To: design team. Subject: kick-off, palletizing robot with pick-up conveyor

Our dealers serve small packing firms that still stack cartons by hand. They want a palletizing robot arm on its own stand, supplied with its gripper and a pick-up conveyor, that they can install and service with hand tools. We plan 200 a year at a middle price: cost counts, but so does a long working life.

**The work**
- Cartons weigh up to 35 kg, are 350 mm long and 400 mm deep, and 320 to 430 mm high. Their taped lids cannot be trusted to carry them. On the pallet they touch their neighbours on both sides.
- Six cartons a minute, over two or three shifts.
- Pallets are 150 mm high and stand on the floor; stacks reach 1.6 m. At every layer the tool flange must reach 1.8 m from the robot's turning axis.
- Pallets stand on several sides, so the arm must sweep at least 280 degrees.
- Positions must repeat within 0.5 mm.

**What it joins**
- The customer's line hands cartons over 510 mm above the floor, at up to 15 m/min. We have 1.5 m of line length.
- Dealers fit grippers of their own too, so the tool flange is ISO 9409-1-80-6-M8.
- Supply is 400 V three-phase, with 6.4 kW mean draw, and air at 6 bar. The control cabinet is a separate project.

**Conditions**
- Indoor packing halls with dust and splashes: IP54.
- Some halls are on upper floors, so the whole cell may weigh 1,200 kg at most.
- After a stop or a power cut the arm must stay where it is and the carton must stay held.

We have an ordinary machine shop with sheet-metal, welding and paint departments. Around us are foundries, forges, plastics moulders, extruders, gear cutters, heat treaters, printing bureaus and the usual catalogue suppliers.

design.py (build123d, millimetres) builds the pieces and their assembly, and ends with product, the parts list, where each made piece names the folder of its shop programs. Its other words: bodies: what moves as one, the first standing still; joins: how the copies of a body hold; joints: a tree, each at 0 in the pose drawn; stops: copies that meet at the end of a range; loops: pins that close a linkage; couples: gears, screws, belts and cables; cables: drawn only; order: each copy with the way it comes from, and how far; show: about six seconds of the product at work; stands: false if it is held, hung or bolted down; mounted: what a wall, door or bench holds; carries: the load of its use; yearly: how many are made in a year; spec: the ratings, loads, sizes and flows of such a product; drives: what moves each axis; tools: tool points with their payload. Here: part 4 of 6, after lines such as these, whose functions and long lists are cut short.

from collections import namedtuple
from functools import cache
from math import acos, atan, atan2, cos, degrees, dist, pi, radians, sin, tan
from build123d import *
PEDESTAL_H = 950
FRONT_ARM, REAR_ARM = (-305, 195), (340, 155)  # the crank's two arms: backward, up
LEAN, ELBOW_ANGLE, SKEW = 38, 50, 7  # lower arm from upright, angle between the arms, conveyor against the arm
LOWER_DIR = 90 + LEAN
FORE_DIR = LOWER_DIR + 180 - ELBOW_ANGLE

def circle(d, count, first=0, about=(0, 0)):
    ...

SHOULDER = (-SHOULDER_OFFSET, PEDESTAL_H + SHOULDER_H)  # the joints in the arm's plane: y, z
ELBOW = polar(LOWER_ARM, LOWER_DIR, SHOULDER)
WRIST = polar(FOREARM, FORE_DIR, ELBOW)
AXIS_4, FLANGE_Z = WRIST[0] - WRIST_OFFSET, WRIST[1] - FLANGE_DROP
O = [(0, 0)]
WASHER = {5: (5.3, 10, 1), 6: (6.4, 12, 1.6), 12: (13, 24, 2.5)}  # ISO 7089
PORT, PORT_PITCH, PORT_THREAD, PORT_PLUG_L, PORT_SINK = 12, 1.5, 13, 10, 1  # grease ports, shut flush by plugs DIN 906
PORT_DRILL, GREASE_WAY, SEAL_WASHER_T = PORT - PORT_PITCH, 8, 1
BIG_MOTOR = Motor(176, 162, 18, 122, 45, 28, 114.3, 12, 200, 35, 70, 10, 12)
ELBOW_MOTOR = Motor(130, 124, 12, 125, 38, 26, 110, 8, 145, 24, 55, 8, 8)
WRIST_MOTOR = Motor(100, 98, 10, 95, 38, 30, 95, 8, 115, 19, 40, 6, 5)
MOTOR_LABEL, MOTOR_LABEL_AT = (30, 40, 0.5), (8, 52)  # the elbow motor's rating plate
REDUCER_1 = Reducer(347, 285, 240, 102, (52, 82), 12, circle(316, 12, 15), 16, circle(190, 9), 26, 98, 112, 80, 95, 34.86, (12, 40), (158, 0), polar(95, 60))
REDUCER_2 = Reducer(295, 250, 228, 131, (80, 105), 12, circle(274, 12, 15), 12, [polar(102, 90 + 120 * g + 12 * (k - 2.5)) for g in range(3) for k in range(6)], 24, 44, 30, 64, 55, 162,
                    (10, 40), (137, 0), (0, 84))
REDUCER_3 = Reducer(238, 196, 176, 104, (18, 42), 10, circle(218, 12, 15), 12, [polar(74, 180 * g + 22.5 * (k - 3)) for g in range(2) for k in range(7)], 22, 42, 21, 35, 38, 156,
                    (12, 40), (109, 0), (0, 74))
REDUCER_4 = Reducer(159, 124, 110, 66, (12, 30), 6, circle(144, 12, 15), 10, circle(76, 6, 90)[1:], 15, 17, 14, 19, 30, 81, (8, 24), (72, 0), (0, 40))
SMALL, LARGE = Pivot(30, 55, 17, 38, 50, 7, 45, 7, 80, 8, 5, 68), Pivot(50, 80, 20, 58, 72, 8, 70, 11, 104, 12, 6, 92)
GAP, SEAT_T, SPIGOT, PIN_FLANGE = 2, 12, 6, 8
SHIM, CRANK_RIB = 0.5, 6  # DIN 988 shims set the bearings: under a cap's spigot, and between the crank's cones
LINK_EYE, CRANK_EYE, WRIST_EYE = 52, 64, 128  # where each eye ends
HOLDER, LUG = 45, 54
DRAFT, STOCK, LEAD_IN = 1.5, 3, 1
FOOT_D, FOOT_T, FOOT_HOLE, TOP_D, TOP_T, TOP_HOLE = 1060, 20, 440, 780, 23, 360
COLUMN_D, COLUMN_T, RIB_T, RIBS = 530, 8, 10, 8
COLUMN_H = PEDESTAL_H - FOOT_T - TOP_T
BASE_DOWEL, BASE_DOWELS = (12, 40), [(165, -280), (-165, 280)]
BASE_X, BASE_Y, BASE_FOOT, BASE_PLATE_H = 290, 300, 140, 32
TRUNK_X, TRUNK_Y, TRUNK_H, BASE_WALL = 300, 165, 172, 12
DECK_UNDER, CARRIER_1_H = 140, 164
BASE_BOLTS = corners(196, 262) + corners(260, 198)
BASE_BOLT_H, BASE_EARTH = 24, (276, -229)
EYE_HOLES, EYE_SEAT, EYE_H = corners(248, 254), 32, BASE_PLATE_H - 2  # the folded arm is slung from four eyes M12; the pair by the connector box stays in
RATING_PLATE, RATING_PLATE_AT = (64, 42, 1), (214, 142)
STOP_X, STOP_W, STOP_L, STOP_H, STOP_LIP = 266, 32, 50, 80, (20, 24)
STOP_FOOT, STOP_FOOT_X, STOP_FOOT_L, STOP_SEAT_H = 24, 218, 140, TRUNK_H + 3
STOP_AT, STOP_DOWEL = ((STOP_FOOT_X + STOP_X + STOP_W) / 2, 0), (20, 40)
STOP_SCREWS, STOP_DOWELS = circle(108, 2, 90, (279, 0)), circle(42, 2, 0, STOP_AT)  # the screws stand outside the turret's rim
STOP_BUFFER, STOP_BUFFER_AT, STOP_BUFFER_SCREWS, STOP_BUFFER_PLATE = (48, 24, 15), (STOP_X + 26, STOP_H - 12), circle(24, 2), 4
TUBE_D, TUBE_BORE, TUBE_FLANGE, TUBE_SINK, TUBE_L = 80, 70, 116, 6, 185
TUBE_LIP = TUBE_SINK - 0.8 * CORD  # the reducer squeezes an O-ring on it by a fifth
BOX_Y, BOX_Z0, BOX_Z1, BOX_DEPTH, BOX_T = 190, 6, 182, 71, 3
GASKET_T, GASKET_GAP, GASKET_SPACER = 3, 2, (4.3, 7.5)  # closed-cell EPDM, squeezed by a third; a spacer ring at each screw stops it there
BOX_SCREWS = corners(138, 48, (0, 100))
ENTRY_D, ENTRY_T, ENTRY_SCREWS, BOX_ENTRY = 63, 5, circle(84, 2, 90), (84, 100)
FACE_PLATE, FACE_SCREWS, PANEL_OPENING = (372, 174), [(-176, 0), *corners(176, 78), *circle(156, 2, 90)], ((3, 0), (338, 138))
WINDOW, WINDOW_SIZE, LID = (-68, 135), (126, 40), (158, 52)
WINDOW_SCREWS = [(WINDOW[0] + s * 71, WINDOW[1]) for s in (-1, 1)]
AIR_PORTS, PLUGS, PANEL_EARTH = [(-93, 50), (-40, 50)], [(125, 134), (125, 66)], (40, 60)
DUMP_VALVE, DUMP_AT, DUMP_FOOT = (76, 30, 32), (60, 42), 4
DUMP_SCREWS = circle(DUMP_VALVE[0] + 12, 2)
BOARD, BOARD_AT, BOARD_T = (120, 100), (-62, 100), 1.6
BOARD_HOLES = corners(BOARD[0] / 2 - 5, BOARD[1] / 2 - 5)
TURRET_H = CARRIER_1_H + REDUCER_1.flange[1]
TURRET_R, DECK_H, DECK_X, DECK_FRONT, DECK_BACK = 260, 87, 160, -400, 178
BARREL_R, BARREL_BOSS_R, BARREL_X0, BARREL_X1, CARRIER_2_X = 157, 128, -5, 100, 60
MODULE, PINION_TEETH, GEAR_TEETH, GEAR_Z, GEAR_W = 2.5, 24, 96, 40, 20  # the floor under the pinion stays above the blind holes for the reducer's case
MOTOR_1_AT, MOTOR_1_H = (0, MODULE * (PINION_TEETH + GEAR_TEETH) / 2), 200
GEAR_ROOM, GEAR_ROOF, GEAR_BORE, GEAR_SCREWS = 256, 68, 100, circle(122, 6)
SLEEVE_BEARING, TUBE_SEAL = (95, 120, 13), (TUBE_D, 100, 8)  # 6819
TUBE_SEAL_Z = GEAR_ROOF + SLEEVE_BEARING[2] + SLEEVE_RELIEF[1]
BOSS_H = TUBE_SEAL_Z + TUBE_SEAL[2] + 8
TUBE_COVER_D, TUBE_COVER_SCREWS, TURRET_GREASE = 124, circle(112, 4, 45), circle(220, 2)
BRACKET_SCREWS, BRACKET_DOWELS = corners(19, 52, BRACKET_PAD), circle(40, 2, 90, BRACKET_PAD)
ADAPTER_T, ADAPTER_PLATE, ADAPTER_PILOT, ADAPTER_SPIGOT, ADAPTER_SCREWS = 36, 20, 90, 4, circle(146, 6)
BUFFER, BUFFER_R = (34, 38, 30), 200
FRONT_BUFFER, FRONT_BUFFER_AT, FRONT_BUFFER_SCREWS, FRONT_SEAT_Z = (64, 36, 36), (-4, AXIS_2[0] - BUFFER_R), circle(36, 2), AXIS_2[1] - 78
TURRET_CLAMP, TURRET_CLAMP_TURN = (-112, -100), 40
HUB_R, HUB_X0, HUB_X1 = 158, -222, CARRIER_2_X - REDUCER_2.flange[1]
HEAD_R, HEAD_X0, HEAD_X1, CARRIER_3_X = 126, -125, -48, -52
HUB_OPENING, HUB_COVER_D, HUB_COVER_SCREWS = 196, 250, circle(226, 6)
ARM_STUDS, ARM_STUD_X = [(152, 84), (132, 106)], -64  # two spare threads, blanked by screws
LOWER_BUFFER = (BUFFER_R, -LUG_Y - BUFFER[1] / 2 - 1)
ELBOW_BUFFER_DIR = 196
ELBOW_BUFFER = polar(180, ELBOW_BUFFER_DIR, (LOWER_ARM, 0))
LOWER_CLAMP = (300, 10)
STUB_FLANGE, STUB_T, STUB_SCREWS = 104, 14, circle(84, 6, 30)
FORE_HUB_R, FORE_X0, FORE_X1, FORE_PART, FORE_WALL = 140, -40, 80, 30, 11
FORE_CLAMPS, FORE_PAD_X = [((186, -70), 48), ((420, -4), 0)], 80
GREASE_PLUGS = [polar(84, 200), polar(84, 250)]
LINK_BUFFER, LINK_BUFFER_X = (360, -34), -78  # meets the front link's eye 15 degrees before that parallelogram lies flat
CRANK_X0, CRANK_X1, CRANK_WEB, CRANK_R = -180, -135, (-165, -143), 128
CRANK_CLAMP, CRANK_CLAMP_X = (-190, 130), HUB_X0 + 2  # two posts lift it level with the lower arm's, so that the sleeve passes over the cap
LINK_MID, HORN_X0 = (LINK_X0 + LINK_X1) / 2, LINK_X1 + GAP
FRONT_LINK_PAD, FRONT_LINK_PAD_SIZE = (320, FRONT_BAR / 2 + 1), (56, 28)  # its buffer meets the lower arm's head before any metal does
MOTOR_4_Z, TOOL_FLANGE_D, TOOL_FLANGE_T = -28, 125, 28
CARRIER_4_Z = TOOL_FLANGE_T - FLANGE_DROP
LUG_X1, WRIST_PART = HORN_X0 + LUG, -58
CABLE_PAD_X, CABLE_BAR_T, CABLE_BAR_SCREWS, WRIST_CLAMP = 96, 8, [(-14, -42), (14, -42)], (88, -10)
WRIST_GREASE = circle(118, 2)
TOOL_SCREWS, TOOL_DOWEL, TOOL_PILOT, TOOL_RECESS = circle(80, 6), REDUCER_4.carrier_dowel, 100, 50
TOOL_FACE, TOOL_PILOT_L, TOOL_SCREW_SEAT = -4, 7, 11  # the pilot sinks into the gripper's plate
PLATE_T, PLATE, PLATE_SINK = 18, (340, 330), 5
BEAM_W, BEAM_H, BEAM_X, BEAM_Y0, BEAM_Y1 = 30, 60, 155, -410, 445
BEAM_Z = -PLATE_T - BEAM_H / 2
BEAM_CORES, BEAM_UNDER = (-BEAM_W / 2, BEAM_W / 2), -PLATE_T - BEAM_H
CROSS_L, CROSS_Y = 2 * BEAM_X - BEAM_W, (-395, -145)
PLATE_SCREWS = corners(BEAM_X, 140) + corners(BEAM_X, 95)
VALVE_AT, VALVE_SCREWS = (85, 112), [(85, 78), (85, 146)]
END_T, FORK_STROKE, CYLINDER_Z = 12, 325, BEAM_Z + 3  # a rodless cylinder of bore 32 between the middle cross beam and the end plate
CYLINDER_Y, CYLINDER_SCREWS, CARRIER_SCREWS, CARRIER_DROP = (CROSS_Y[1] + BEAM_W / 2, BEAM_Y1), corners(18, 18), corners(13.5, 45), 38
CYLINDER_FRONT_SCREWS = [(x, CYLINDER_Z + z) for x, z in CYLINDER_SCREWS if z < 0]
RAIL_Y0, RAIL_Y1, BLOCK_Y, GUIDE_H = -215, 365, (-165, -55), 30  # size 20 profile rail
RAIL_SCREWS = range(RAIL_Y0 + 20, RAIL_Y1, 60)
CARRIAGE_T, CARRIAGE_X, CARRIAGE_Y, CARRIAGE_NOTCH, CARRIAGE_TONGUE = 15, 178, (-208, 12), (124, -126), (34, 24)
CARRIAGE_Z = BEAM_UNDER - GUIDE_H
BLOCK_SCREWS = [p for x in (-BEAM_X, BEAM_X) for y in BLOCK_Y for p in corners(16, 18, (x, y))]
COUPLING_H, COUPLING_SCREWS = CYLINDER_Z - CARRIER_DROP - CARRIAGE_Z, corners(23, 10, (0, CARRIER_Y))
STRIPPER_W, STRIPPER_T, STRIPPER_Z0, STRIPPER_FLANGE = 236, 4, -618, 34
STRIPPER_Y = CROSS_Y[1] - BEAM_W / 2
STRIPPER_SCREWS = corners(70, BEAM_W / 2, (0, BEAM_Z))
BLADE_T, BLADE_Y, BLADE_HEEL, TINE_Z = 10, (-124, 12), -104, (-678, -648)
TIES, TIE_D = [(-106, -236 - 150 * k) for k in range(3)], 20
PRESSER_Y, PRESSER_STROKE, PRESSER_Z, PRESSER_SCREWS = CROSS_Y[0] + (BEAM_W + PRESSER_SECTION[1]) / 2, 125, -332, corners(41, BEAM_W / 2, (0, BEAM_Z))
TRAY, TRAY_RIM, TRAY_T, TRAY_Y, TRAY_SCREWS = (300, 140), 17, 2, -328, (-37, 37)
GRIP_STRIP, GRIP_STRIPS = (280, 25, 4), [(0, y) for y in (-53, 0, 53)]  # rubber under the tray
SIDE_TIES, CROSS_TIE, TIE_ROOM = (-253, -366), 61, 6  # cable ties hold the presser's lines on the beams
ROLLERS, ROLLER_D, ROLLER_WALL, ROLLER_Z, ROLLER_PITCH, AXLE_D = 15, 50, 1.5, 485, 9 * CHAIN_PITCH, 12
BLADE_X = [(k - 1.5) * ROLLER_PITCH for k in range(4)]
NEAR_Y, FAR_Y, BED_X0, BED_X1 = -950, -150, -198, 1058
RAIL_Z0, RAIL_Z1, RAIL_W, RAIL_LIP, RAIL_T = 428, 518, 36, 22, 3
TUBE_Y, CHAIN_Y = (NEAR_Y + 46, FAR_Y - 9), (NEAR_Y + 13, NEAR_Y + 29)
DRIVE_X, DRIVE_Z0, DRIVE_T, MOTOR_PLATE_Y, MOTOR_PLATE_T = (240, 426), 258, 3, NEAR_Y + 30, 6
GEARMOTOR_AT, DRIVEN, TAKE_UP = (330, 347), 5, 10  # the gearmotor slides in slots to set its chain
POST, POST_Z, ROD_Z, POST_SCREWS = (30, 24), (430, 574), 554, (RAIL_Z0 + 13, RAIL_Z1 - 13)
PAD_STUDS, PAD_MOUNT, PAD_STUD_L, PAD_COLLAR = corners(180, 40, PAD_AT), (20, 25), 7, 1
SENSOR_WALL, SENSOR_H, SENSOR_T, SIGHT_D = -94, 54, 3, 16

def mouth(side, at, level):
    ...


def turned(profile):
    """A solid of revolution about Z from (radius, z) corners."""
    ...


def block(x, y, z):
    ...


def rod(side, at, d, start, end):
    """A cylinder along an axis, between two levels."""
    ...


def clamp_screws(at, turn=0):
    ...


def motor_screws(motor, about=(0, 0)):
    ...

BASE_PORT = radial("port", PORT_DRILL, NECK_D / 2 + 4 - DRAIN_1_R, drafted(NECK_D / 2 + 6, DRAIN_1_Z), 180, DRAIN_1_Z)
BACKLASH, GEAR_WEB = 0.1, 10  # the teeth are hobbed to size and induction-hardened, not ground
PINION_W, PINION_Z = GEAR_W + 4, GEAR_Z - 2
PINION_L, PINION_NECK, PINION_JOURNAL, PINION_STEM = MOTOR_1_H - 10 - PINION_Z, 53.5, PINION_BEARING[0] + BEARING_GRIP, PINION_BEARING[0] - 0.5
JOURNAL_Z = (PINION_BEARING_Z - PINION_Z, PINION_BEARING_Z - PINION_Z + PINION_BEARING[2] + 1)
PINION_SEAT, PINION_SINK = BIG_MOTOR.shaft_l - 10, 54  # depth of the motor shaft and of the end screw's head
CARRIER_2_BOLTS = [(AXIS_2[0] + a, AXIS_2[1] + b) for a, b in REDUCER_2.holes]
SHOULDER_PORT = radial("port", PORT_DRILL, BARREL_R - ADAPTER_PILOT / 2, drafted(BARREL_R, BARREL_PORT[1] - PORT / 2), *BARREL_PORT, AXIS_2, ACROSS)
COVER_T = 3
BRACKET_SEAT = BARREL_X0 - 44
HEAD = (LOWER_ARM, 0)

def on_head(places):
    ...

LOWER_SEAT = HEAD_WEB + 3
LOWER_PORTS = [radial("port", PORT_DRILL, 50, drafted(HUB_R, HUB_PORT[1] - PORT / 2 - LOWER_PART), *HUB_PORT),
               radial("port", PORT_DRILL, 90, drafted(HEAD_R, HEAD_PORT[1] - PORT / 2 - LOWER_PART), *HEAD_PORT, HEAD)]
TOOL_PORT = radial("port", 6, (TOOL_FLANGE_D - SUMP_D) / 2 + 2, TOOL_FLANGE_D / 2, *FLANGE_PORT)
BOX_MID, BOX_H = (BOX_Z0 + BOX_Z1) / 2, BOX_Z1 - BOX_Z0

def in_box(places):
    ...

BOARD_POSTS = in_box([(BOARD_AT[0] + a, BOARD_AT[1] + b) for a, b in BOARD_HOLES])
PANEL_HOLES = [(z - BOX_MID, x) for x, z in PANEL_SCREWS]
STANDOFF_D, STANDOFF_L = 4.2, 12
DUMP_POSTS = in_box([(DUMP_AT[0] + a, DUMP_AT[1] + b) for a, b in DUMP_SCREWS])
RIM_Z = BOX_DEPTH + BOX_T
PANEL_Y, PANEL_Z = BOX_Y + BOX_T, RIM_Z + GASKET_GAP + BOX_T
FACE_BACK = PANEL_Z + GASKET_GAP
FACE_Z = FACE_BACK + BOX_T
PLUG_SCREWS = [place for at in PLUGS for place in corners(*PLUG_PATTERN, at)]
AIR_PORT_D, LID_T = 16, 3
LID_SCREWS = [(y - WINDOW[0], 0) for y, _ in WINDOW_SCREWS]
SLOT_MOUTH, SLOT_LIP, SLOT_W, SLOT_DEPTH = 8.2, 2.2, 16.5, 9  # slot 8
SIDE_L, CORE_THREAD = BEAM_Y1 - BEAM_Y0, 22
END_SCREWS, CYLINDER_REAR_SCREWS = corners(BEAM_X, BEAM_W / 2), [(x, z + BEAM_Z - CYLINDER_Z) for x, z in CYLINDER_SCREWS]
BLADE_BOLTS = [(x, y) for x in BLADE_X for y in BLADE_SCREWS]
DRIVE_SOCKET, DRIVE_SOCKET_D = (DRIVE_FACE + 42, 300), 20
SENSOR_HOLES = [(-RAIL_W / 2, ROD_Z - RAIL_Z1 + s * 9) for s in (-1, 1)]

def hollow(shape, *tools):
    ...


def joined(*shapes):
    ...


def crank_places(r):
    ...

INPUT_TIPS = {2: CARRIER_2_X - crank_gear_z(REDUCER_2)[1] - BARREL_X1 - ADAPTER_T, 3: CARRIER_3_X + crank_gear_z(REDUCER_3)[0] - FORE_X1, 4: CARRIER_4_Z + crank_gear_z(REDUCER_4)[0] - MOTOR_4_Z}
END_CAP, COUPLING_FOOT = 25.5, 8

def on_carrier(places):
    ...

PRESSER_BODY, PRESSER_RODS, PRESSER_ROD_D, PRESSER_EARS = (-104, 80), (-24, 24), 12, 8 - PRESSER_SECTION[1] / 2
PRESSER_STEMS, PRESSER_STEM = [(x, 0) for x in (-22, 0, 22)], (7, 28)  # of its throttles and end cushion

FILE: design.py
MOUNT_DISC, MOUNT_THREAD, MOUNT_STUD = 2, 7, 18


def mount_nut():
    """The tapped end of a rubber mount; z from its face."""
    return turned([(3, 0), (PAD_MOUNT[0] / 2, 0), (PAD_MOUNT[0] / 2, MOUNT_DISC), (5, MOUNT_DISC), (5, MOUNT_THREAD), (3, MOUNT_THREAD)])


def mount_rubber():
    return hollow(rod("Z", (0, 0), PAD_MOUNT[0], MOUNT_DISC, PAD_MOUNT[1] - MOUNT_DISC), rod("Z", (0, 0), 10, 0, MOUNT_THREAD))


def mount_stud():
    d, high = PAD_MOUNT
    return joined(rod("Z", (0, 0), d, high - MOUNT_DISC, high), rod("Z", (0, 0), 6, high, high + MOUNT_STUD))


def carton_sensor():
    """X along the rail, Y from its web, Z from its top."""
    z = ROD_Z - RAIL_Z1
    body = joined(block((SENSOR_WALL - 12, SENSOR_WALL), (-RAIL_W / 2 - 10, -RAIL_W / 2 + 10), (z - 16, z + 16)), rod("Y", (SENSOR_WALL - 6, z), 9, -RAIL_W / 2, -RAIL_W / 2 + 12))
    return hollow(body, [rod("X", at, 3, SENSOR_WALL - 10, SENSOR_WALL) for at in SENSOR_HOLES])


# ---------------------------------------------------------------- where the links stand
def in_plane(at, angle=0, shift=(0, 0)):
    """A frame in the arm's plane; its Z is the world's x."""
    return Plane.YZ.location * Pos(at[0] + shift[0], at[1] + shift[1]) * Rot(0, 0, angle)


WORLD = Location()
AT_BASE, AT_TURRET = Pos(0, 0, PEDESTAL_H), Pos(0, 0, PEDESTAL_H + TURRET_H)
AT_BOX, AT_BRACKET = Pos(TRUNK_X, 0, 0) * in_plane((0, PEDESTAL_H + BOX_MID)), in_plane((0, PEDESTAL_H + TURRET_H))
AT_LOWER, AT_FORE, AT_CRANK = in_plane(SHOULDER, LOWER_DIR), in_plane(ELBOW, FORE_DIR), in_plane(ELBOW)
AT_REAR, AT_FRONT = in_plane(SHOULDER, LOWER_DIR, REAR_ARM), in_plane(ELBOW, FORE_DIR, FRONT_ARM)
AT_WRIST, AT_TOOL, AT_BED = Pos(0, AXIS_4, WRIST[1]), Pos(0, AXIS_4, FLANGE_Z) * Rot(0, 0, SKEW), Pos(0, AXIS_4, 0) * Rot(0, 0, SKEW)
AT_ADAPTER = Pos(BARREL_X1, 0, 0) * in_plane(SHOULDER)
AT_DUMP = AT_BOX * Pos(*in_box([DUMP_AT])[0], STANDOFF_L)
AT_MOTOR_1 = AT_TURRET * Pos(*MOTOR_1_AT, MOTOR_1_H)
AT_MOTOR_2 = AT_ADAPTER * Pos(0, 0, ADAPTER_T) * Rot(0, 0, -90)
AT_MOTOR_3 = AT_FORE * Pos(0, 0, FORE_X1)
AT_MOTOR_4 = AT_WRIST * Pos(0, 0, MOTOR_4_Z)  # its sockets point sideways, clear of the forearm
AT_CYLINDER = AT_TOOL * Pos(0, 0, CYLINDER_Z)
AT_PRESSER, AT_VALVES = AT_TOOL * Pos(0, PRESSER_Y, 0), AT_TOOL * Pos(*VALVE_AT)
AT_GEARMOTOR = AT_BED * mouth("+Y", GEARMOTOR_AT, MOTOR_PLATE_Y + MOTOR_PLATE_T).location
AT_NEAR_TOP, AT_DRIVE_SOCKET = AT_BED * Pos(0, NEAR_Y, RAIL_Z1), AT_BED * mouth("-X", DRIVE_SOCKET, DRIVE_X[0]).location


def on(frame, side, places, level, turn=0):
    """Places on a face of a frame, with z outward."""
    return [frame * mouth(side, at, level).location * Rot(0, 0, turn) for at in places]


def spot(frame, *xyz):
    return [round(v, 3) for v in (frame * Pos(*xyz)).position]


def way(frame, *xyz):
    return [round(v, 6) for v in ((frame * Pos(*xyz)).position - frame.position).normalized()]


# ---------------------------------------------------------------- the copies, their bodies and joins, in the order of assembly
# Screws and nuts go in with thread-locker, the flanges of reducers and motors with liquid gasket, and the passive pivots are packed with grease.
PLACES, BODIES, JOINS = {}, {"frame": []}, []


def copies(piece, body, *places):
    known = PLACES.setdefault(piece, [])
    names = [f"{piece}-{len(known) + k + 1}" for k in range(len(places))]
    known.extend(places)
    BODIES.setdefault(body, []).extend(names)
    return names


def put(names, direction=None, travel=0):
    return {"put": names, "from": direction, "travel": travel} if direction else {"put": names}


def fit(piece, body, places, travel, join=None, to=None, sign=1):
    """A step in which copies come in along their own z."""
    names = copies(piece, body, *places)
    JOINS.extend([name, to, join] for name in names if join)
    return put(names, way(places[0], 0, 0, sign), travel)


def screws(d, length, body, places, head="Screw"):
    return fit(f"{head} M{d}x{length}", body, places, length + 12)


def clocking_pin(size, body, host, frame, side, at, level, travel=60, about=(0, 0)):
    """A diamond pin, pressed half way into the host with its relief toward the pilot or round dowel that centres the joint."""
    turn = degrees(atan2(at[1] - about[1], at[0] - about[0]))
    place = on(frame, side, [at], level, turn if side[0] == "+" else -turn)[0]
    return fit("Diamond pin {}x{}".format(*size), body, [place * Pos(0, 0, -size[1] / 2)], travel, "press", host)


def dowels(size, body, host, frame, side, places, level, travel=60):
    """A round dowel and a diamond pin, pressed half way into the host."""
    first, second = places
    return [fit("Dowel {}x{}".format(*size), body, [on(frame, side, [first], level)[0] * Pos(0, 0, -size[1] / 2)], travel, "press", host),
            clocking_pin(size, body, host, frame, side, second, level, travel, first)]


def port_plug_in(body, frame, port):
    return fit("Port plug", body, on(frame * port.frame, port.side, port.at, port.top - PORT_SINK), 120)


def clinch(d, sheet, places):
    return fit(f"Clinch nut M{d}", "frame", places, 80, "press", sheet)


def by_path(step, *moves):
    """The same step along straight moves in the conveyor's directions, from the place outward."""
    return {"put": step["put"], "path": [[round(v, 3) for v in (Rot(0, 0, SKEW) * Pos(*move)).position] for move in moves]}


def earth_screw(d, length, place, travel=20):
    """It holds nothing but an earth lead's lug, on bare metal."""
    return [fit(f"Washer M{d}", "frame", [place], travel), fit(f"Button screw M{d}x{length}", "frame", [place * Pos(0, 0, WASHER[d][2])], travel + length)]


def group(name, steps, direction, travel):
    return [{"group": name, "steps": steps}, put(["@" + name], direction, travel)]


def welded(names, *others):
    JOINS.extend([name, other, "weld"] for name in names for other in others)
    return names


UP, DOWN, RIGHT, LEFT = [0, 0, 1], [0, 0, -1], [1, 0, 0], [-1, 0, 0]
REDUCERS = {1: REDUCER_1, 2: REDUCER_2, 3: REDUCER_3, 4: REDUCER_4}
MOTORS = {"Main": BIG_MOTOR, "Elbow": ELBOW_MOTOR, "Wrist": WRIST_MOTOR}


def reducer(axis, case_body, case_at, carrier_body, carrier_at):
    r, name = REDUCERS[axis], f"Reducer {axis}"
    return [*copies(name + " case", case_body, case_at), *copies(name + " O-ring", case_body, case_at), *copies(name + " carrier", carrier_body, carrier_at),
            *copies(name + " main bearing", case_body, *[case_at * Pos(0, 0, f * r.length) for f in (0.24, 0.67)]),
            *copies(name + " first disc", carrier_body, carrier_at), *copies(name + " second disc", carrier_body, carrier_at * Pos(0, 0, 0.145 * r.length)),
            *[copies(name + " crankshaft", f"crankshaft {k + 1}" if axis == 2 else carrier_body, carrier_at * Pos(*at))[0] for k, at in enumerate(crank_places(r))]]


def case_dowel(axis, body, host, at):
    r = REDUCERS[axis]
    return clocking_pin(r.dowel, body, host, at, "-Z", r.case_dowel, r.flange[1], 130)


def carrier_dowel(axis, body, host, at):
    r = REDUCERS[axis]
    return clocking_pin(r.dowel, body, host, at, "+Z", r.carrier_dowel, 0, 130)


def input_seal(axis, body, host, motor_at, travel):
    """Its lip faces the grease."""
    return fit(f"Input seal {axis}", body, on(motor_at, "-Z", O, -9), travel, "press", host, -1)


def case_bolts(axis, body, at, length):
    r = REDUCERS[axis]
    return screws(r.case_bolt, length, body, on(at, "-Z", r.case_holes, r.flange[0]))


def servo(axis, size, body, at, gear, gear_at, end_screw, screw_at, bolt_length, phase=0):
    """A motor gets its gear on the bench, and is then screwed on."""
    m, rotor = MOTORS[size], f"rotor {axis}"
    unit = [name for part in ("stator", "brake", "encoder", "power socket", "signal socket") for name in copies(f"{size} motor {part}", body, at)]
    unit += copies(f"{size} motor rotor", rotor, at * Rot(0, 0, phase))
    if m is ELBOW_MOTOR:
        unit += copies("Elbow motor rating plate", body, *on(at, "-Y", [MOTOR_LABEL_AT], -m.body / 2))
    if axis == 1:
        race_at = gear_at * Pos(0, 0, JOURNAL_Z[0])
        pinion = [put(copies(gear, rotor, gear_at)), put(copies("Pinion bearing inner", rotor, race_at) + copies("Pinion bearing outer", body, race_at), UP, PINION_L)]
        JOINS.append(["Pinion bearing inner-1", "Pinion-1", "press"])
        bench = [put(unit), *group("pinion", pinion, DOWN, m.shaft_l + 10)]
    else:  # a washer seals the way through the gear
        bench = [put(unit), fit(gear, rotor, [gear_at], m.shaft_l + 10, sign=-1), fit(f"Sealing washer {m.end_screw}", rotor, on(at, "-Z", O, screw_at), 80)]
        screw_at -= SEAL_WASHER_T
    bench.append(fit(f"Screw M{m.end_screw}x{end_screw}", rotor, on(at, "-Z", O, screw_at), end_screw + 80))
    return [*group(f"motor {axis}", bench, way(at, 0, 0, 1), 200), screws(m.bolt, bolt_length, body, on(at, "+Z", motor_screws(m), m.plate))]


def bearings(size, p, eye_body, eye, pin_body, at, length):
    """Seal, two tapered roller bearings, face to face, and the shim that sets them go into an eye; at is the pivot's frame."""
    first, second = at * Pos(0, 0, SEAT_T), at * Pos(0, 0, length - SPIGOT) * Rot(180, 0, 0)
    steps = [fit(size + " seal", eye_body, [at * Pos(0, 0, GAP + 1)], 20, "press", eye, -1)]
    for place in (first, second):
        if place is second and length == WRIST_EYE:
            steps.append(fit("Bearing spacer", pin_body, [first * Pos(0, 0, p.width)], length))
        cup, cone = copies(size + " bearing cup", eye_body, place), copies(size + " bearing cone", pin_body, place)
        steps.append(put(cup + cone, way(at, 0, 0, 1), length + 5))
    return [*steps, fit(size + " shim", eye_body, [at * Pos(0, 0, length - SPIGOT)], 20)]


def crank_bearings(at):
    """Back to back on a rib, so that they bear the moment of the two links."""
    rib = at * Pos(0, 0, SEAT_T + LARGE.width)
    inner, outer = [put(copies("Large bearing cup", "crank", place) + copies("Large bearing cone", "lower arm", place), way(place, 0, 0, 1), 50)
                    for place in (rib * Rot(180, 0, 0), rib * Pos(0, 0, CRANK_RIB))]
    return [inner, fit("Crank seal", "crank", [at * Pos(0, 0, GAP + 1)], 20, "press", "Bell crank-1", -1), fit("Crank shims", "lower arm", [rib], 50), outer]


def close_pivot(size, p, eye_body, pin_body, at, length, eye_turn):
    cap = at * Rot(0, 0, eye_turn) * Pos(0, 0, length)
    return [fit(size + " locknut", pin_body, [at * Pos(0, 0, length - SPIGOT)], 25), fit(size + " cap", eye_body, [cap], 25),
            screws(p.screw, p.cap_t + 12 + (p is LARGE), eye_body, on(cap, "+Z", circle(p.circle, 6), p.cap_t))]


def pin_in(piece, p, body, at, holder, length):
    return [fit(piece, body, [at], holder + length + 25, sign=-1), screws(p.screw, 20, body, on(at, "-Z", circle(p.circle, 6), -holder - PIN_FLANGE))]


def clamp(body, frame, side, at, level, turn=0, length=20):
    place = on(frame, side, [at], level, turn if side[0] == "+" else -turn)[0]
    CLAMPS.append(place)
    return [fit("Harness clamp", body, [place], 40), screws(6, length, body, on(place, "+Z", clamp_screws((0, 0)), 8))]


def buffer_on(body, place):
    return [fit("Buffer", body, [place], 40), fit("Screw M8x30", body, on(place, "+Z", O, BUFFER[2] - 12), 50)]


def plate_buffer_on(piece, body, place, screw_places, length=16):
    return [fit(piece, body, [place], 40), fit(f"Button screw M6x{length}", body, on(place, "+Z", screw_places, STOP_BUFFER_PLATE), 55)]


CLAMPS = []


def pedestal_steps():
    foot = copies("Pedestal foot", "frame", WORLD)
    column = welded(copies("Pedestal column", "frame", Pos(0, 0, FOOT_T)), *foot)
    top = welded(copies("Pedestal top", "frame", Pos(0, 0, PEDESTAL_H - TOP_T)), *column)
    ribs = welded(copies("Pedestal rib", "frame", *[Rot(0, 0, 360 * k / RIBS) * Pos(0, RIB_T / 2, FOOT_T) * Rot(90, 0, 0) for k in range(RIBS)]), *foot, *column, *top)
    return [put(foot), put(column, UP, 50), put(ribs, UP, COLUMN_H + 20), put(top, UP, 50)]


def stop_steps():
    seat = AT_BASE * Pos(0, 0, STOP_SEAT_H)
    steps = [put(copies("Stop block", "frame", seat))]
    for side, s in (("+Y", 1), ("-Y", -1)):
        steps += plate_buffer_on("Stop buffer", "frame", *on(seat, side, [STOP_BUFFER_AT], s * STOP_L / 2), STOP_BUFFER_SCREWS)
    return [{"group": "stop block", "steps": steps}, {"put": ["@stop block"], "path": [[0, 0, STOP_DOWEL[1] / 2 + 2], [200, 0, 0]]},
            fit("Screw M16x45", "frame", on(seat, "+Z", STOP_SCREWS, STOP_FOOT), 110)]


def entry_steps(body, place):
    return [fit("Entry plate", body, [place], 30), screws(4, 8, body, on(place, "+Z", ENTRY_SCREWS, ENTRY_T), "Button screw")]


def axis_1_steps():
    at = AT_BASE * Pos(0, 0, CARRIER_1_H)
    turret, race_at = copies("Turret", "turret", AT_TURRET), AT_TURRET * Pos(0, 0, GEAR_ROOF)
    gearing = [put(reducer(1, "turret", at, "frame", at) + copies("Reducer 1 input sleeve", "centre gear", at)),
               fit("Centre gear", "centre gear", [AT_TURRET * Pos(0, 0, GEAR_Z)], 70), screws(8, 25, "centre gear", on(AT_TURRET, "+Z", GEAR_SCREWS, GEAR_Z + GEAR_WEB)),
               put(copies("Sleeve bearing outer", "turret", race_at) + copies("Sleeve bearing inner", "centre gear", race_at), UP, 30)]
    upper = [put(turret), fit("Grease plug", "turret", on(AT_TURRET, "+Z", TURRET_GREASE, DECK_H - 5), 30), port_plug_in("turret", AT_TURRET, SHOULDER_PORT),
             fit("Tube seal", "turret", on(AT_TURRET, "-Z", O, TUBE_SEAL_Z + TUBE_SEAL[2] + 1), 130, "press", turret[0]), case_dowel(1, "turret", turret[0], at),
             *group("reducer 1", gearing, DOWN, 120), case_bolts(1, "turret", at, 50)]
    JOINS.append(["Sleeve bearing inner-1", "Reducer 1 input sleeve-1", "press"])
    tube_at, wall = at * Pos(0, 0, -TUBE_SINK), AT_BASE * Pos(0, -TRUNK_Y, -STOCK) * Rot(90 - DRAFT, 0, 0)
    tube = [put(copies("Cable tube", "frame", tube_at)), fit("Tube bush", "frame", [tube_at], 30, "press", "Cable tube-1", -1)]
    lower = [put(copies("Base", "frame", AT_BASE)), *group("cable tube", tube, UP, 100), fit("Tube O-ring", "frame", [at * Pos(0, 0, (TUBE_LIP - TUBE_SINK) / 2)], TUBE_L + 10),
             *dowels(STOP_DOWEL, "frame", "Base-1", AT_BASE, "+Z", STOP_DOWELS, STOP_SEAT_H, 100),
             carrier_dowel(1, "frame", "Base-1", at), port_plug_in("frame", AT_BASE, BASE_PORT), fit("Rating plate", "frame", [wall * Pos(*RATING_PLATE_AT)], 150, "glue", "Base-1"),
             *earth_screw(6, 12, AT_BASE * Pos(*BASE_EARTH, BASE_PLATE_H)), fit("Eye bolt", "frame", on(AT_BASE, "+Z", EYE_HOLES[2:], EYE_H, 45), 40),
             *group("turret", upper, UP, 260), fit("Screw M16x45", "frame", on(AT_BASE, "-Z", REDUCER_1.holes, DECK_UNDER), 200)]
    mesh, cover = 180 / PINION_TEETH, copies("Tube cover", "turret", AT_TURRET * Pos(0, 0, BOSS_H))
    return [*dowels(BASE_DOWEL, "frame", "Pedestal top-1", AT_BASE, "+Z", BASE_DOWELS, 0), *group("base", lower, UP, 60), screws(20, 45, "frame", on(AT_BASE, "+Z", BASE_BOLTS, BASE_BOLT_H)),
            put(cover, RIGHT, 200), screws(6, 10, "turret", on(AT_TURRET, "+Z", TUBE_COVER_SCREWS, BOSS_H + COVER_T), "Button screw"),
            *entry_steps("turret", AT_TURRET * Pos(0, 0, BOSS_H + COVER_T)),
            *servo(1, "Main", "turret", AT_MOTOR_1, "Pinion", AT_TURRET * Pos(*MOTOR_1_AT, PINION_Z) * Rot(0, 0, mesh), 60, PINION_Z + PINION_SINK - MOTOR_1_H, 40, mesh)]


def gasket_steps(piece, at, level, screw_places):
    """A gasket is drawn at its free thickness, in the middle of its gap."""
    seat = AT_BOX * Pos(*at, level)
    return [fit(piece, "frame", [seat * Pos(0, 0, (GASKET_GAP - GASKET_T) / 2)], 30), fit("Gasket spacer", "frame", on(seat, "+Z", screw_places, 0), 30)]


def box_steps():
    box, board, lid = copies("Connector box", "frame", AT_BOX), AT_BOX * Pos(*in_box([BOARD_AT])[0], STANDOFF_L), in_box([WINDOW])[0]
    entry = Plane((TRUNK_X, BOX_ENTRY[0], PEDESTAL_H + BOX_ENTRY[1]), x_dir=UP, z_dir=LEFT).location
    sides = welded(copies("Box side", "frame", *[AT_BOX * Plane.YZ.offset(x).location for x in (BOX_Y - BOX_T, -BOX_Y)]), *box)
    rim = welded(copies("Box rim", "frame", AT_BOX * Pos(0, 0, BOX_DEPTH)), *box, *sides)
    inside = [put(box)]
    for k, (name, side, s) in enumerate(zip(sides, ("-X", "+X"), (1, -1)), 1):
        inside += group(f"box side {k}", [put([name]), clinch(5, name, on(AT_BOX, side, PANEL_HOLES, s * (BOX_Y - BOX_T)))], way(AT_BOX, s, 0, 0), 30)
    inside += [*group("box rim", [put(rim), clinch(4, rim[0], on(AT_BOX, "-Z", FACE_SCREWS, BOX_DEPTH))], RIGHT, 30), *entry_steps("frame", entry),
               fit("Standoff", "frame", on(AT_BOX, "+Z", BOARD_POSTS + DUMP_POSTS, 0), 20, "press", box[0], -1), fit("Brake board", "frame", [board], 90),
               screws(3, 6, "frame", on(board, "+Z", BOARD_HOLES, BOARD_T)), fit("Dump valve", "frame", [AT_DUMP], 90), screws(3, 10, "frame", on(AT_DUMP, "+Z", DUMP_SCREWS, DUMP_FOOT))]
    face = [put(copies("Face plate", "frame", AT_BOX * Pos(0, 0, FACE_BACK))), clinch(4, "Face plate-1", on(AT_BOX, "-Z", in_box(PLUG_SCREWS + WINDOW_SCREWS), FACE_BACK)),
            *earth_screw(6, 12, on(AT_BOX, "+Z", in_box([PANEL_EARTH]), FACE_Z)[0]), fit("Nut M6", "frame", on(AT_BOX, "-Z", in_box([PANEL_EARTH]), FACE_BACK), 50),
            fit("Heavy plug", "frame", on(AT_BOX, "+Z", in_box(PLUGS), FACE_Z), 30),
            screws(4, 12, "frame", on(AT_BOX, "+Z", in_box(PLUG_SCREWS), FACE_Z + 5)),
            fit("Air fitting", "frame", on(AT_BOX, "+Z", in_box(AIR_PORTS), FACE_Z), 35), fit("Fitting nut", "frame", on(AT_BOX, "-Z", in_box(AIR_PORTS), FACE_BACK), 50),
            *gasket_steps("Lid gasket", lid, FACE_Z, LID_SCREWS), fit("Battery lid", "frame", on(AT_BOX, "+Z", [lid], FACE_Z + GASKET_GAP), 20),
            screws(4, 10, "frame", on(AT_BOX, "+Z", in_box(WINDOW_SCREWS), FACE_Z + GASKET_GAP + LID_T), "Button screw")]
    return [*group("connector box", inside, RIGHT, 60), fit("Button screw M6x16", "frame", on(AT_BOX, "+Z", in_box(BOX_SCREWS), BOX_T), 100),
            *gasket_steps("Panel gasket", (0, 0), RIM_Z, FACE_SCREWS), put(copies("Connector panel", "frame", AT_BOX), RIGHT, 80), *gasket_steps("Panel gasket", (0, 0), PANEL_Z, FACE_SCREWS),
            *group("face plate", face, RIGHT, 60), screws(4, 16, "frame", on(AT_BOX, "+Z", FACE_SCREWS, FACE_Z), "Button screw"),
            *[screws(5, 10, "frame", on(AT_BOX, side, PANEL_HOLES, level), "Button screw") for side, level in (("+X", PANEL_Y), ("-X", -PANEL_Y))]]

def axis_2_steps():
    case = on(AT_LOWER, "-Z", O, CARRIER_2_X)[0]
    carrier = on(in_plane(SHOULDER, 180), "-Z", O, CARRIER_2_X)[0]
    first_clamp = clamp("turret", AT_TURRET, "+Z", TURRET_CLAMP, DECK_H - 5, TURRET_CLAMP_TURN, 16)
    arm = [put(copies("Lower arm", "lower arm", AT_LOWER)), case_dowel(2, "lower arm", "Lower arm-1", case), put(reducer(2, "lower arm", case, "turret", carrier), RIGHT, 140),
           case_bolts(2, "lower arm", case, 50), *[port_plug_in("lower arm", AT_LOWER, port) for port in LOWER_PORTS], fit("Screw M12x12", "lower arm", on(AT_LOWER, "+Z", ARM_STUDS, ARM_STUD_X), 140),
           fit("Hub cover", "lower arm", on(AT_LOWER, "-Z", O, HUB_X0), 20), screws(6, 16, "lower arm", on(AT_LOWER, "-Z", HUB_COVER_SCREWS, HUB_X0 - COVER_T), "Button screw"),
           *buffer_on("lower arm", AT_LOWER * Pos(*LOWER_BUFFER, -2)), *clamp("lower arm", AT_LOWER, "-Z", LOWER_CLAMP, HUB_X0 + 2),
           *buffer_on("lower arm", AT_LOWER * Pos(*ELBOW_BUFFER, HEAD_X1 + 2) * Rot(0, 0, ELBOW_BUFFER_DIR))]
    adapter = copies("Motor adapter", "turret", AT_ADAPTER)
    return [*dowels((10, 40), "turret", "Turret-1", AT_BRACKET, "-Z", BRACKET_DOWELS, BARREL_X0),
            fit("Rear bracket", "turret", [AT_BRACKET], 40, sign=-1), fit("Screw M12x70", "turret", on(AT_BRACKET, "-Z", BRACKET_SCREWS, BRACKET_SEAT), 95), *first_clamp,
            *plate_buffer_on("Shoulder buffer", "turret", AT_TURRET * Pos(*FRONT_BUFFER_AT, FRONT_SEAT_Z), FRONT_BUFFER_SCREWS), carrier_dowel(2, "turret", "Turret-1", carrier),
            *group("lower arm", arm, LEFT, 400), fit("Screw M12x45", "turret", on(AT_BRACKET, "+Z", CARRIER_2_BOLTS, BARREL_X1 - 14), 70),
            put(adapter, RIGHT, 30), fit("Screw M8x40", "turret", on(AT_ADAPTER, "+Z", ADAPTER_SCREWS, ADAPTER_T - 10), 60), input_seal(2, "turret", adapter[0], AT_MOTOR_2, 30),
            *servo(2, "Main", "turret", AT_MOTOR_2, "Reducer 2 input gear", AT_MOTOR_2, 50, INPUT_TIPS[2], 40)]


def axis_3_steps():
    case, carrier, forearm = AT_FORE * Pos(0, 0, CARRIER_3_X), AT_LOWER * Pos(*HEAD, CARRIER_3_X), copies("Forearm", "forearm", AT_FORE)
    arm = [put(forearm), case_dowel(3, "forearm", forearm[0], case), put(reducer(3, "forearm", case, "lower arm", carrier), LEFT, 120), case_bolts(3, "forearm", case, 45),
           input_seal(3, "forearm", forearm[0], AT_MOTOR_3, 30), fit("Grease plug", "forearm", on(AT_FORE, "+Z", GREASE_PLUGS, FORE_X1), 20),
           *[step for at, turn in FORE_CLAMPS for step in clamp("forearm", AT_FORE, "+Z", at, FORE_PAD_X, turn)], *buffer_on("forearm", *on(AT_FORE, "-Z", [LINK_BUFFER], LINK_BUFFER_X)),
           *bearings("Large", LARGE, "forearm", forearm[0], "wrist", WRIST_PIN_AT, WRIST_EYE)]
    seats = on(AT_LOWER, "-Z", on_head(REDUCER_3.holes), LOWER_SEAT)  # hardened washers spread each screw's 53 kN on the aluminium
    return [carrier_dowel(3, "lower arm", "Lower arm-1", carrier), *group("forearm", arm, RIGHT, 100), fit("Washer M12", "lower arm", seats, 60),
            fit("Screw M12x50", "lower arm", [seat * Pos(0, 0, WASHER[12][2]) for seat in seats], 100),
            *servo(3, "Elbow", "forearm", AT_MOTOR_3, "Reducer 3 input gear", AT_MOTOR_3, 90, INPUT_TIPS[3], 25)]


WRIST_PIN_AT = Pos(LUG_X1, 0, 0) * in_plane(WRIST)


def wrist_steps():
    at, housing = AT_WRIST * Pos(0, 0, CARRIER_4_Z), copies("Wrist housing", "wrist", AT_WRIST)
    bar = Pos(CABLE_PAD_X, 0, 0) * in_plane((AXIS_4, WRIST[1]))
    carrier = at * Rot(0, 0, SKEW)
    flange = [put(copies("Tool flange", "hand", AT_TOOL)), carrier_dowel(4, "hand", "Tool flange-1", carrier), port_plug_in("hand", AT_TOOL, TOOL_PORT)]
    bench = [put(housing), case_dowel(4, "wrist", housing[0], at), put(reducer(4, "wrist", at, "hand", carrier), DOWN, 70), case_bolts(4, "wrist", at, 30),
             *group("tool flange", flange, DOWN, 30), fit("Screw M10x30", "hand", on(AT_TOOL, "-Z", REDUCER_4.holes, TOOL_SCREW_SEAT), 50),
             input_seal(4, "wrist", housing[0], AT_MOTOR_4, 150), fit("Grease plug", "wrist", on(AT_WRIST, "+Z", WRIST_GREASE, MOTOR_4_Z), 150),
             *servo(4, "Wrist", "wrist", AT_MOTOR_4, "Reducer 4 input gear", AT_MOTOR_4, 75, INPUT_TIPS[4], 25),
             fit("Cable bar", "wrist", [bar], 20), screws(6, 20, "wrist", on(bar, "+Z", CABLE_BAR_SCREWS, CABLE_BAR_T), "Button screw"),
             *clamp("wrist", bar, "+Z", WRIST_CLAMP, CABLE_BAR_T, 0, 16)]
    return [*group("wrist", bench, [0, -1, 0], 200), *pin_in("Wrist pin", LARGE, "wrist", WRIST_PIN_AT, LUG, WRIST_EYE),
            *close_pivot("Large", LARGE, "forearm", "wrist", WRIST_PIN_AT, WRIST_EYE, FORE_DIR)]


def link_steps():
    stub, crank = on(AT_LOWER, "-Z", [HEAD], CRANK_X1 + GAP)[0], copies("Bell crank", "crank", AT_CRANK)
    steps = [fit("Crank stub", "lower arm", [stub], 30), screws(8, 25, "lower arm", on(stub, "+Z", STUB_SCREWS, -8.5)),
             *group("crank", [put(crank), *crank_bearings(stub), *clamp("crank", AT_CRANK, "-Z", CRANK_CLAMP, CRANK_CLAMP_X, 90)], LEFT, 90),
             *close_pivot("Large", LARGE, "crank", "lower arm", stub, CRANK_EYE, LOWER_DIR)]
    for piece, body, at, turn, tip, foot, holder in (("Rear link", "rear link", AT_REAR, LOWER_DIR, REAR_ARM, SHOULDER, "turret"), ("Front link", "front link", AT_FRONT, FORE_DIR, FRONT_ARM, WRIST, "wrist")):
        link, upper, lower = copies(piece, body, at), on(AT_CRANK, "+Z", [tip], CRANK_X1)[0], on(in_plane(foot), "-Z", [tip], HORN_X0)[0]
        bench = [put(link), *bearings("Small", SMALL, body, link[0], "crank", upper, LINK_EYE), *bearings("Small", SMALL, body, link[0], holder, lower, LINK_EYE)]
        if body == "front link":
            bench += plate_buffer_on("Stop buffer", body, *on(at, "+Y", [(FRONT_LINK_PAD[0], LINK_MID)], FRONT_LINK_PAD[1]), STOP_BUFFER_SCREWS, 12)
        steps += [*group(body, bench, way(at, 0, -1, 0), 150), *pin_in("Link pin", SMALL, "crank", upper, HOLDER, LINK_EYE), *pin_in("Link pin", SMALL, holder, lower, HOLDER, LINK_EYE),
                  *close_pivot("Small", SMALL, body, "crank", upper, LINK_EYE, turn), *close_pivot("Small", SMALL, body, holder, lower, LINK_EYE, -turn)]
    return steps


def gripper_steps():
    g = AT_TOOL
    across, along = way(g, 1, 0, 0), way(g, 0, 1, 0)
    back = lambda v: [-x for x in v]

    def t_nuts(d, places, direction, travel):
        return put(copies(f"T-nut M{d}", "hand", *places), direction, travel)

    def cross_beam(y):
        return put(copies("Cross beam", "hand", g * Plane.YZ.offset(-CROSS_L / 2).location * Pos(y, BEAM_Z)))

    tray = g * Pos(0, TRAY_Y, PRESSER_Z)
    front = [cross_beam(CROSS_Y[0]), t_nuts(5, on(g, "+Y", PRESSER_SCREWS, CROSS_Y[0] + BEAM_W / 2), across, CROSS_L),
             put(copies("Presser cylinder", "hand", AT_PRESSER) + copies("Presser stem", "hand", *on(AT_PRESSER, "+Z", PRESSER_STEMS, PRESSER_BODY[1]))
                 + copies("Presser rods", "presser", AT_PRESSER), along, 40), screws(5, 16, "hand", on(AT_PRESSER, "+Y", PRESSER_SCREWS, PRESSER_EARS)),
             fit("Presser tray", "presser", [tray], 40, sign=-1), screws(5, 10, "presser", on(AT_PRESSER, "-Z", [(x, 0) for x in TRAY_SCREWS], PRESSER_Z), "Button screw"),
             fit("Grip strip", "presser", on(tray, "-Z", GRIP_STRIPS, 0), 20, "glue", "Presser tray-1")]
    middle = [cross_beam(CROSS_Y[1]), t_nuts(6, on(g, "-Y", STRIPPER_SCREWS, STRIPPER_Y), across, CROSS_L), fit("Stripper plate", "hand", on(g, "-Y", O, STRIPPER_Y), 60),
              screws(6, 12, "hand", on(g, "-Y", STRIPPER_SCREWS, STRIPPER_Y - STRIPPER_T), "Button screw")]
    frame = []
    for k, x in enumerate((-BEAM_X, BEAM_X)):
        rail_at, side, out = g * Pos(x, 0, BEAM_UNDER), "-+"[k] + "X", (back(across), across)[k]
        beam_steps = [put(copies("Side beam", "hand", g * Plane((x, BEAM_Y0, BEAM_Z), x_dir=(x, 0, 0), z_dir=(0, 1, 0)).location)),
                      t_nuts(6, on(g, "+Z", [at for at in PLATE_SCREWS if at[0] == x], -PLATE_T, 90), along, SIDE_L),
                      t_nuts(5, on(rail_at, "-Z", [(0, y) for y in RAIL_SCREWS], 0, 90), along, SIDE_L),
                      put(copies("Profile rail", "hand", rail_at) + copies("Rail block", "fork", *[rail_at * Pos(0, y) for y in BLOCK_Y]), DOWN, 40),
                      screws(5, 16, "hand", on(rail_at, "-Z", [(0, y) for y in RAIL_SCREWS[4:]], -9)),
                      {**screws(5, 16, "hand", on(rail_at, "-Z", [(0, y) for y in RAIL_SCREWS[:4]], -9)), "aside": {f"Rail block-{2 * k + j}": [FORK_STROKE * v for v in along] for j in (1, 2)}},
                      fit("Beam cap", "hand", on(g, "+Y", [(x, BEAM_Z)], BEAM_Y0), 20, "press", f"Side beam-{k + 1}", -1)]
        frame += beam_steps if k == 0 else group("second side beam", beam_steps, out, 60)
        for y, name, steps in ((CROSS_Y[0], "presser", front), (CROSS_Y[1], "stripper", middle)):
            if k == 0:
                frame += group(name, steps, across, 60)
            frame.append(screws(8, 40, "hand", on(g, side, [(y, BEAM_Z + z) for z in BEAM_CORES], x * (1 + (BEAM_W / 2 - SLOT_DEPTH) / BEAM_X)), "Button screw"))
    plate_at, blades = g * Pos(0, 0, CARRIAGE_Z), [g * Plane.YZ.offset(x - BLADE_T / 2).location for x in BLADE_X]
    outer = BLADE_X[-1] + BLADE_T / 2
    fork = [put(copies("Fork blade", "fork", blades[0])), fit("Tie rod", "fork", on(g, "+X", TIES, TIE_ROD / 2), 320), fit("Nut M10", "fork", on(g, "-X", TIES, -outer), 30)]
    for x, blade in zip(BLADE_X, blades[1:]):
        fork += [fit("Blade spacer", "fork", on(g, "+X", TIES, x + BLADE_T / 2), 300), fit("Fork blade", "fork", [blade], 220)]
    fork += [fit("Nut M10", "fork", on(g, "+X", TIES, outer), 30), fit("Carriage", "fork", [plate_at], 30), screws(6, 25, "fork", on(plate_at, "+Z", BLADE_BOLTS, 0))]
    end = on(g, "+Y", [(0, BEAM_Z)], BEAM_Y1)[0]
    cylinder = [put(copies("Fork cylinder", "hand", AT_CYLINDER) + copies("Fork piston", "fork", AT_CYLINDER)), fit("Floating coupling", "fork", [plate_at], 30, sign=-1),
                screws(6, 16, "fork", on(plate_at, "-Z", on_carrier(CARRIER_SCREWS), COUPLING_H - COUPLING_FOOT)),
                fit("Cylinder plate", "hand", [end], 20), screws(6, 25, "hand", on(end, "+Z", CYLINDER_REAR_SCREWS, END_T))]
    frame += [*group("fork cylinder", cylinder, along, 600), screws(8, 30, "hand", on(end, "+Z", END_SCREWS, END_T)),
              screws(6, 45, "hand", on(g, "-Y", CYLINDER_FRONT_SCREWS, STRIPPER_Y - STRIPPER_T), "Button screw"), *group("fork", fork, DOWN, 700),
              screws(5, 20, "fork", on(plate_at, "-Z", BLOCK_SCREWS, -CARRIAGE_T)), screws(6, 25, "fork", on(plate_at, "-Z", COUPLING_SCREWS, -CARRIAGE_T))]
    plate = [put(copies("Gripper plate", "hand", g)), fit("Valve island", "hand", [AT_VALVES], 30), screws(5, 20, "hand", on(g, "+Z", VALVE_SCREWS, 8))]
    ties = copies("Cable tie", "hand", *on(g, "-Y", [(BEAM_X, BEAM_Z)], SIDE_TIES[0]), *on(g, "-Y", [(BEAM_X, BEAM_Z)], SIDE_TIES[1]), *on(g, "+X", [(CROSS_Y[0], BEAM_Z)], CROSS_TIE))
    JOINS.extend([tie, host, "tie"] for tie, host in zip(ties, ("Side beam-2", "Side beam-2", "Cross beam-1")))
    return [clocking_pin(REDUCER_4.dowel, "hand", "Tool flange-1", g, "-Z", TOOL_DOWEL, TOOL_FACE), *group("gripper plate", plate, DOWN, 120),
            screws(8, 25, "hand", on(g, "-Z", TOOL_SCREWS, PLATE_SINK - PLATE_T)), *group("gripper", frame, DOWN, 300), screws(6, 25, "hand", on(g, "+Z", PLATE_SCREWS, 0)),
            {"put": ties, "in_place": "tied"}]


TIE_ROD, NEAR_ROD, FAR_ROD = 290, 220, 180
CHAINS = [(k, CHAIN_Y[(k + 1) % 2]) for k in range(ROLLERS - 1)]
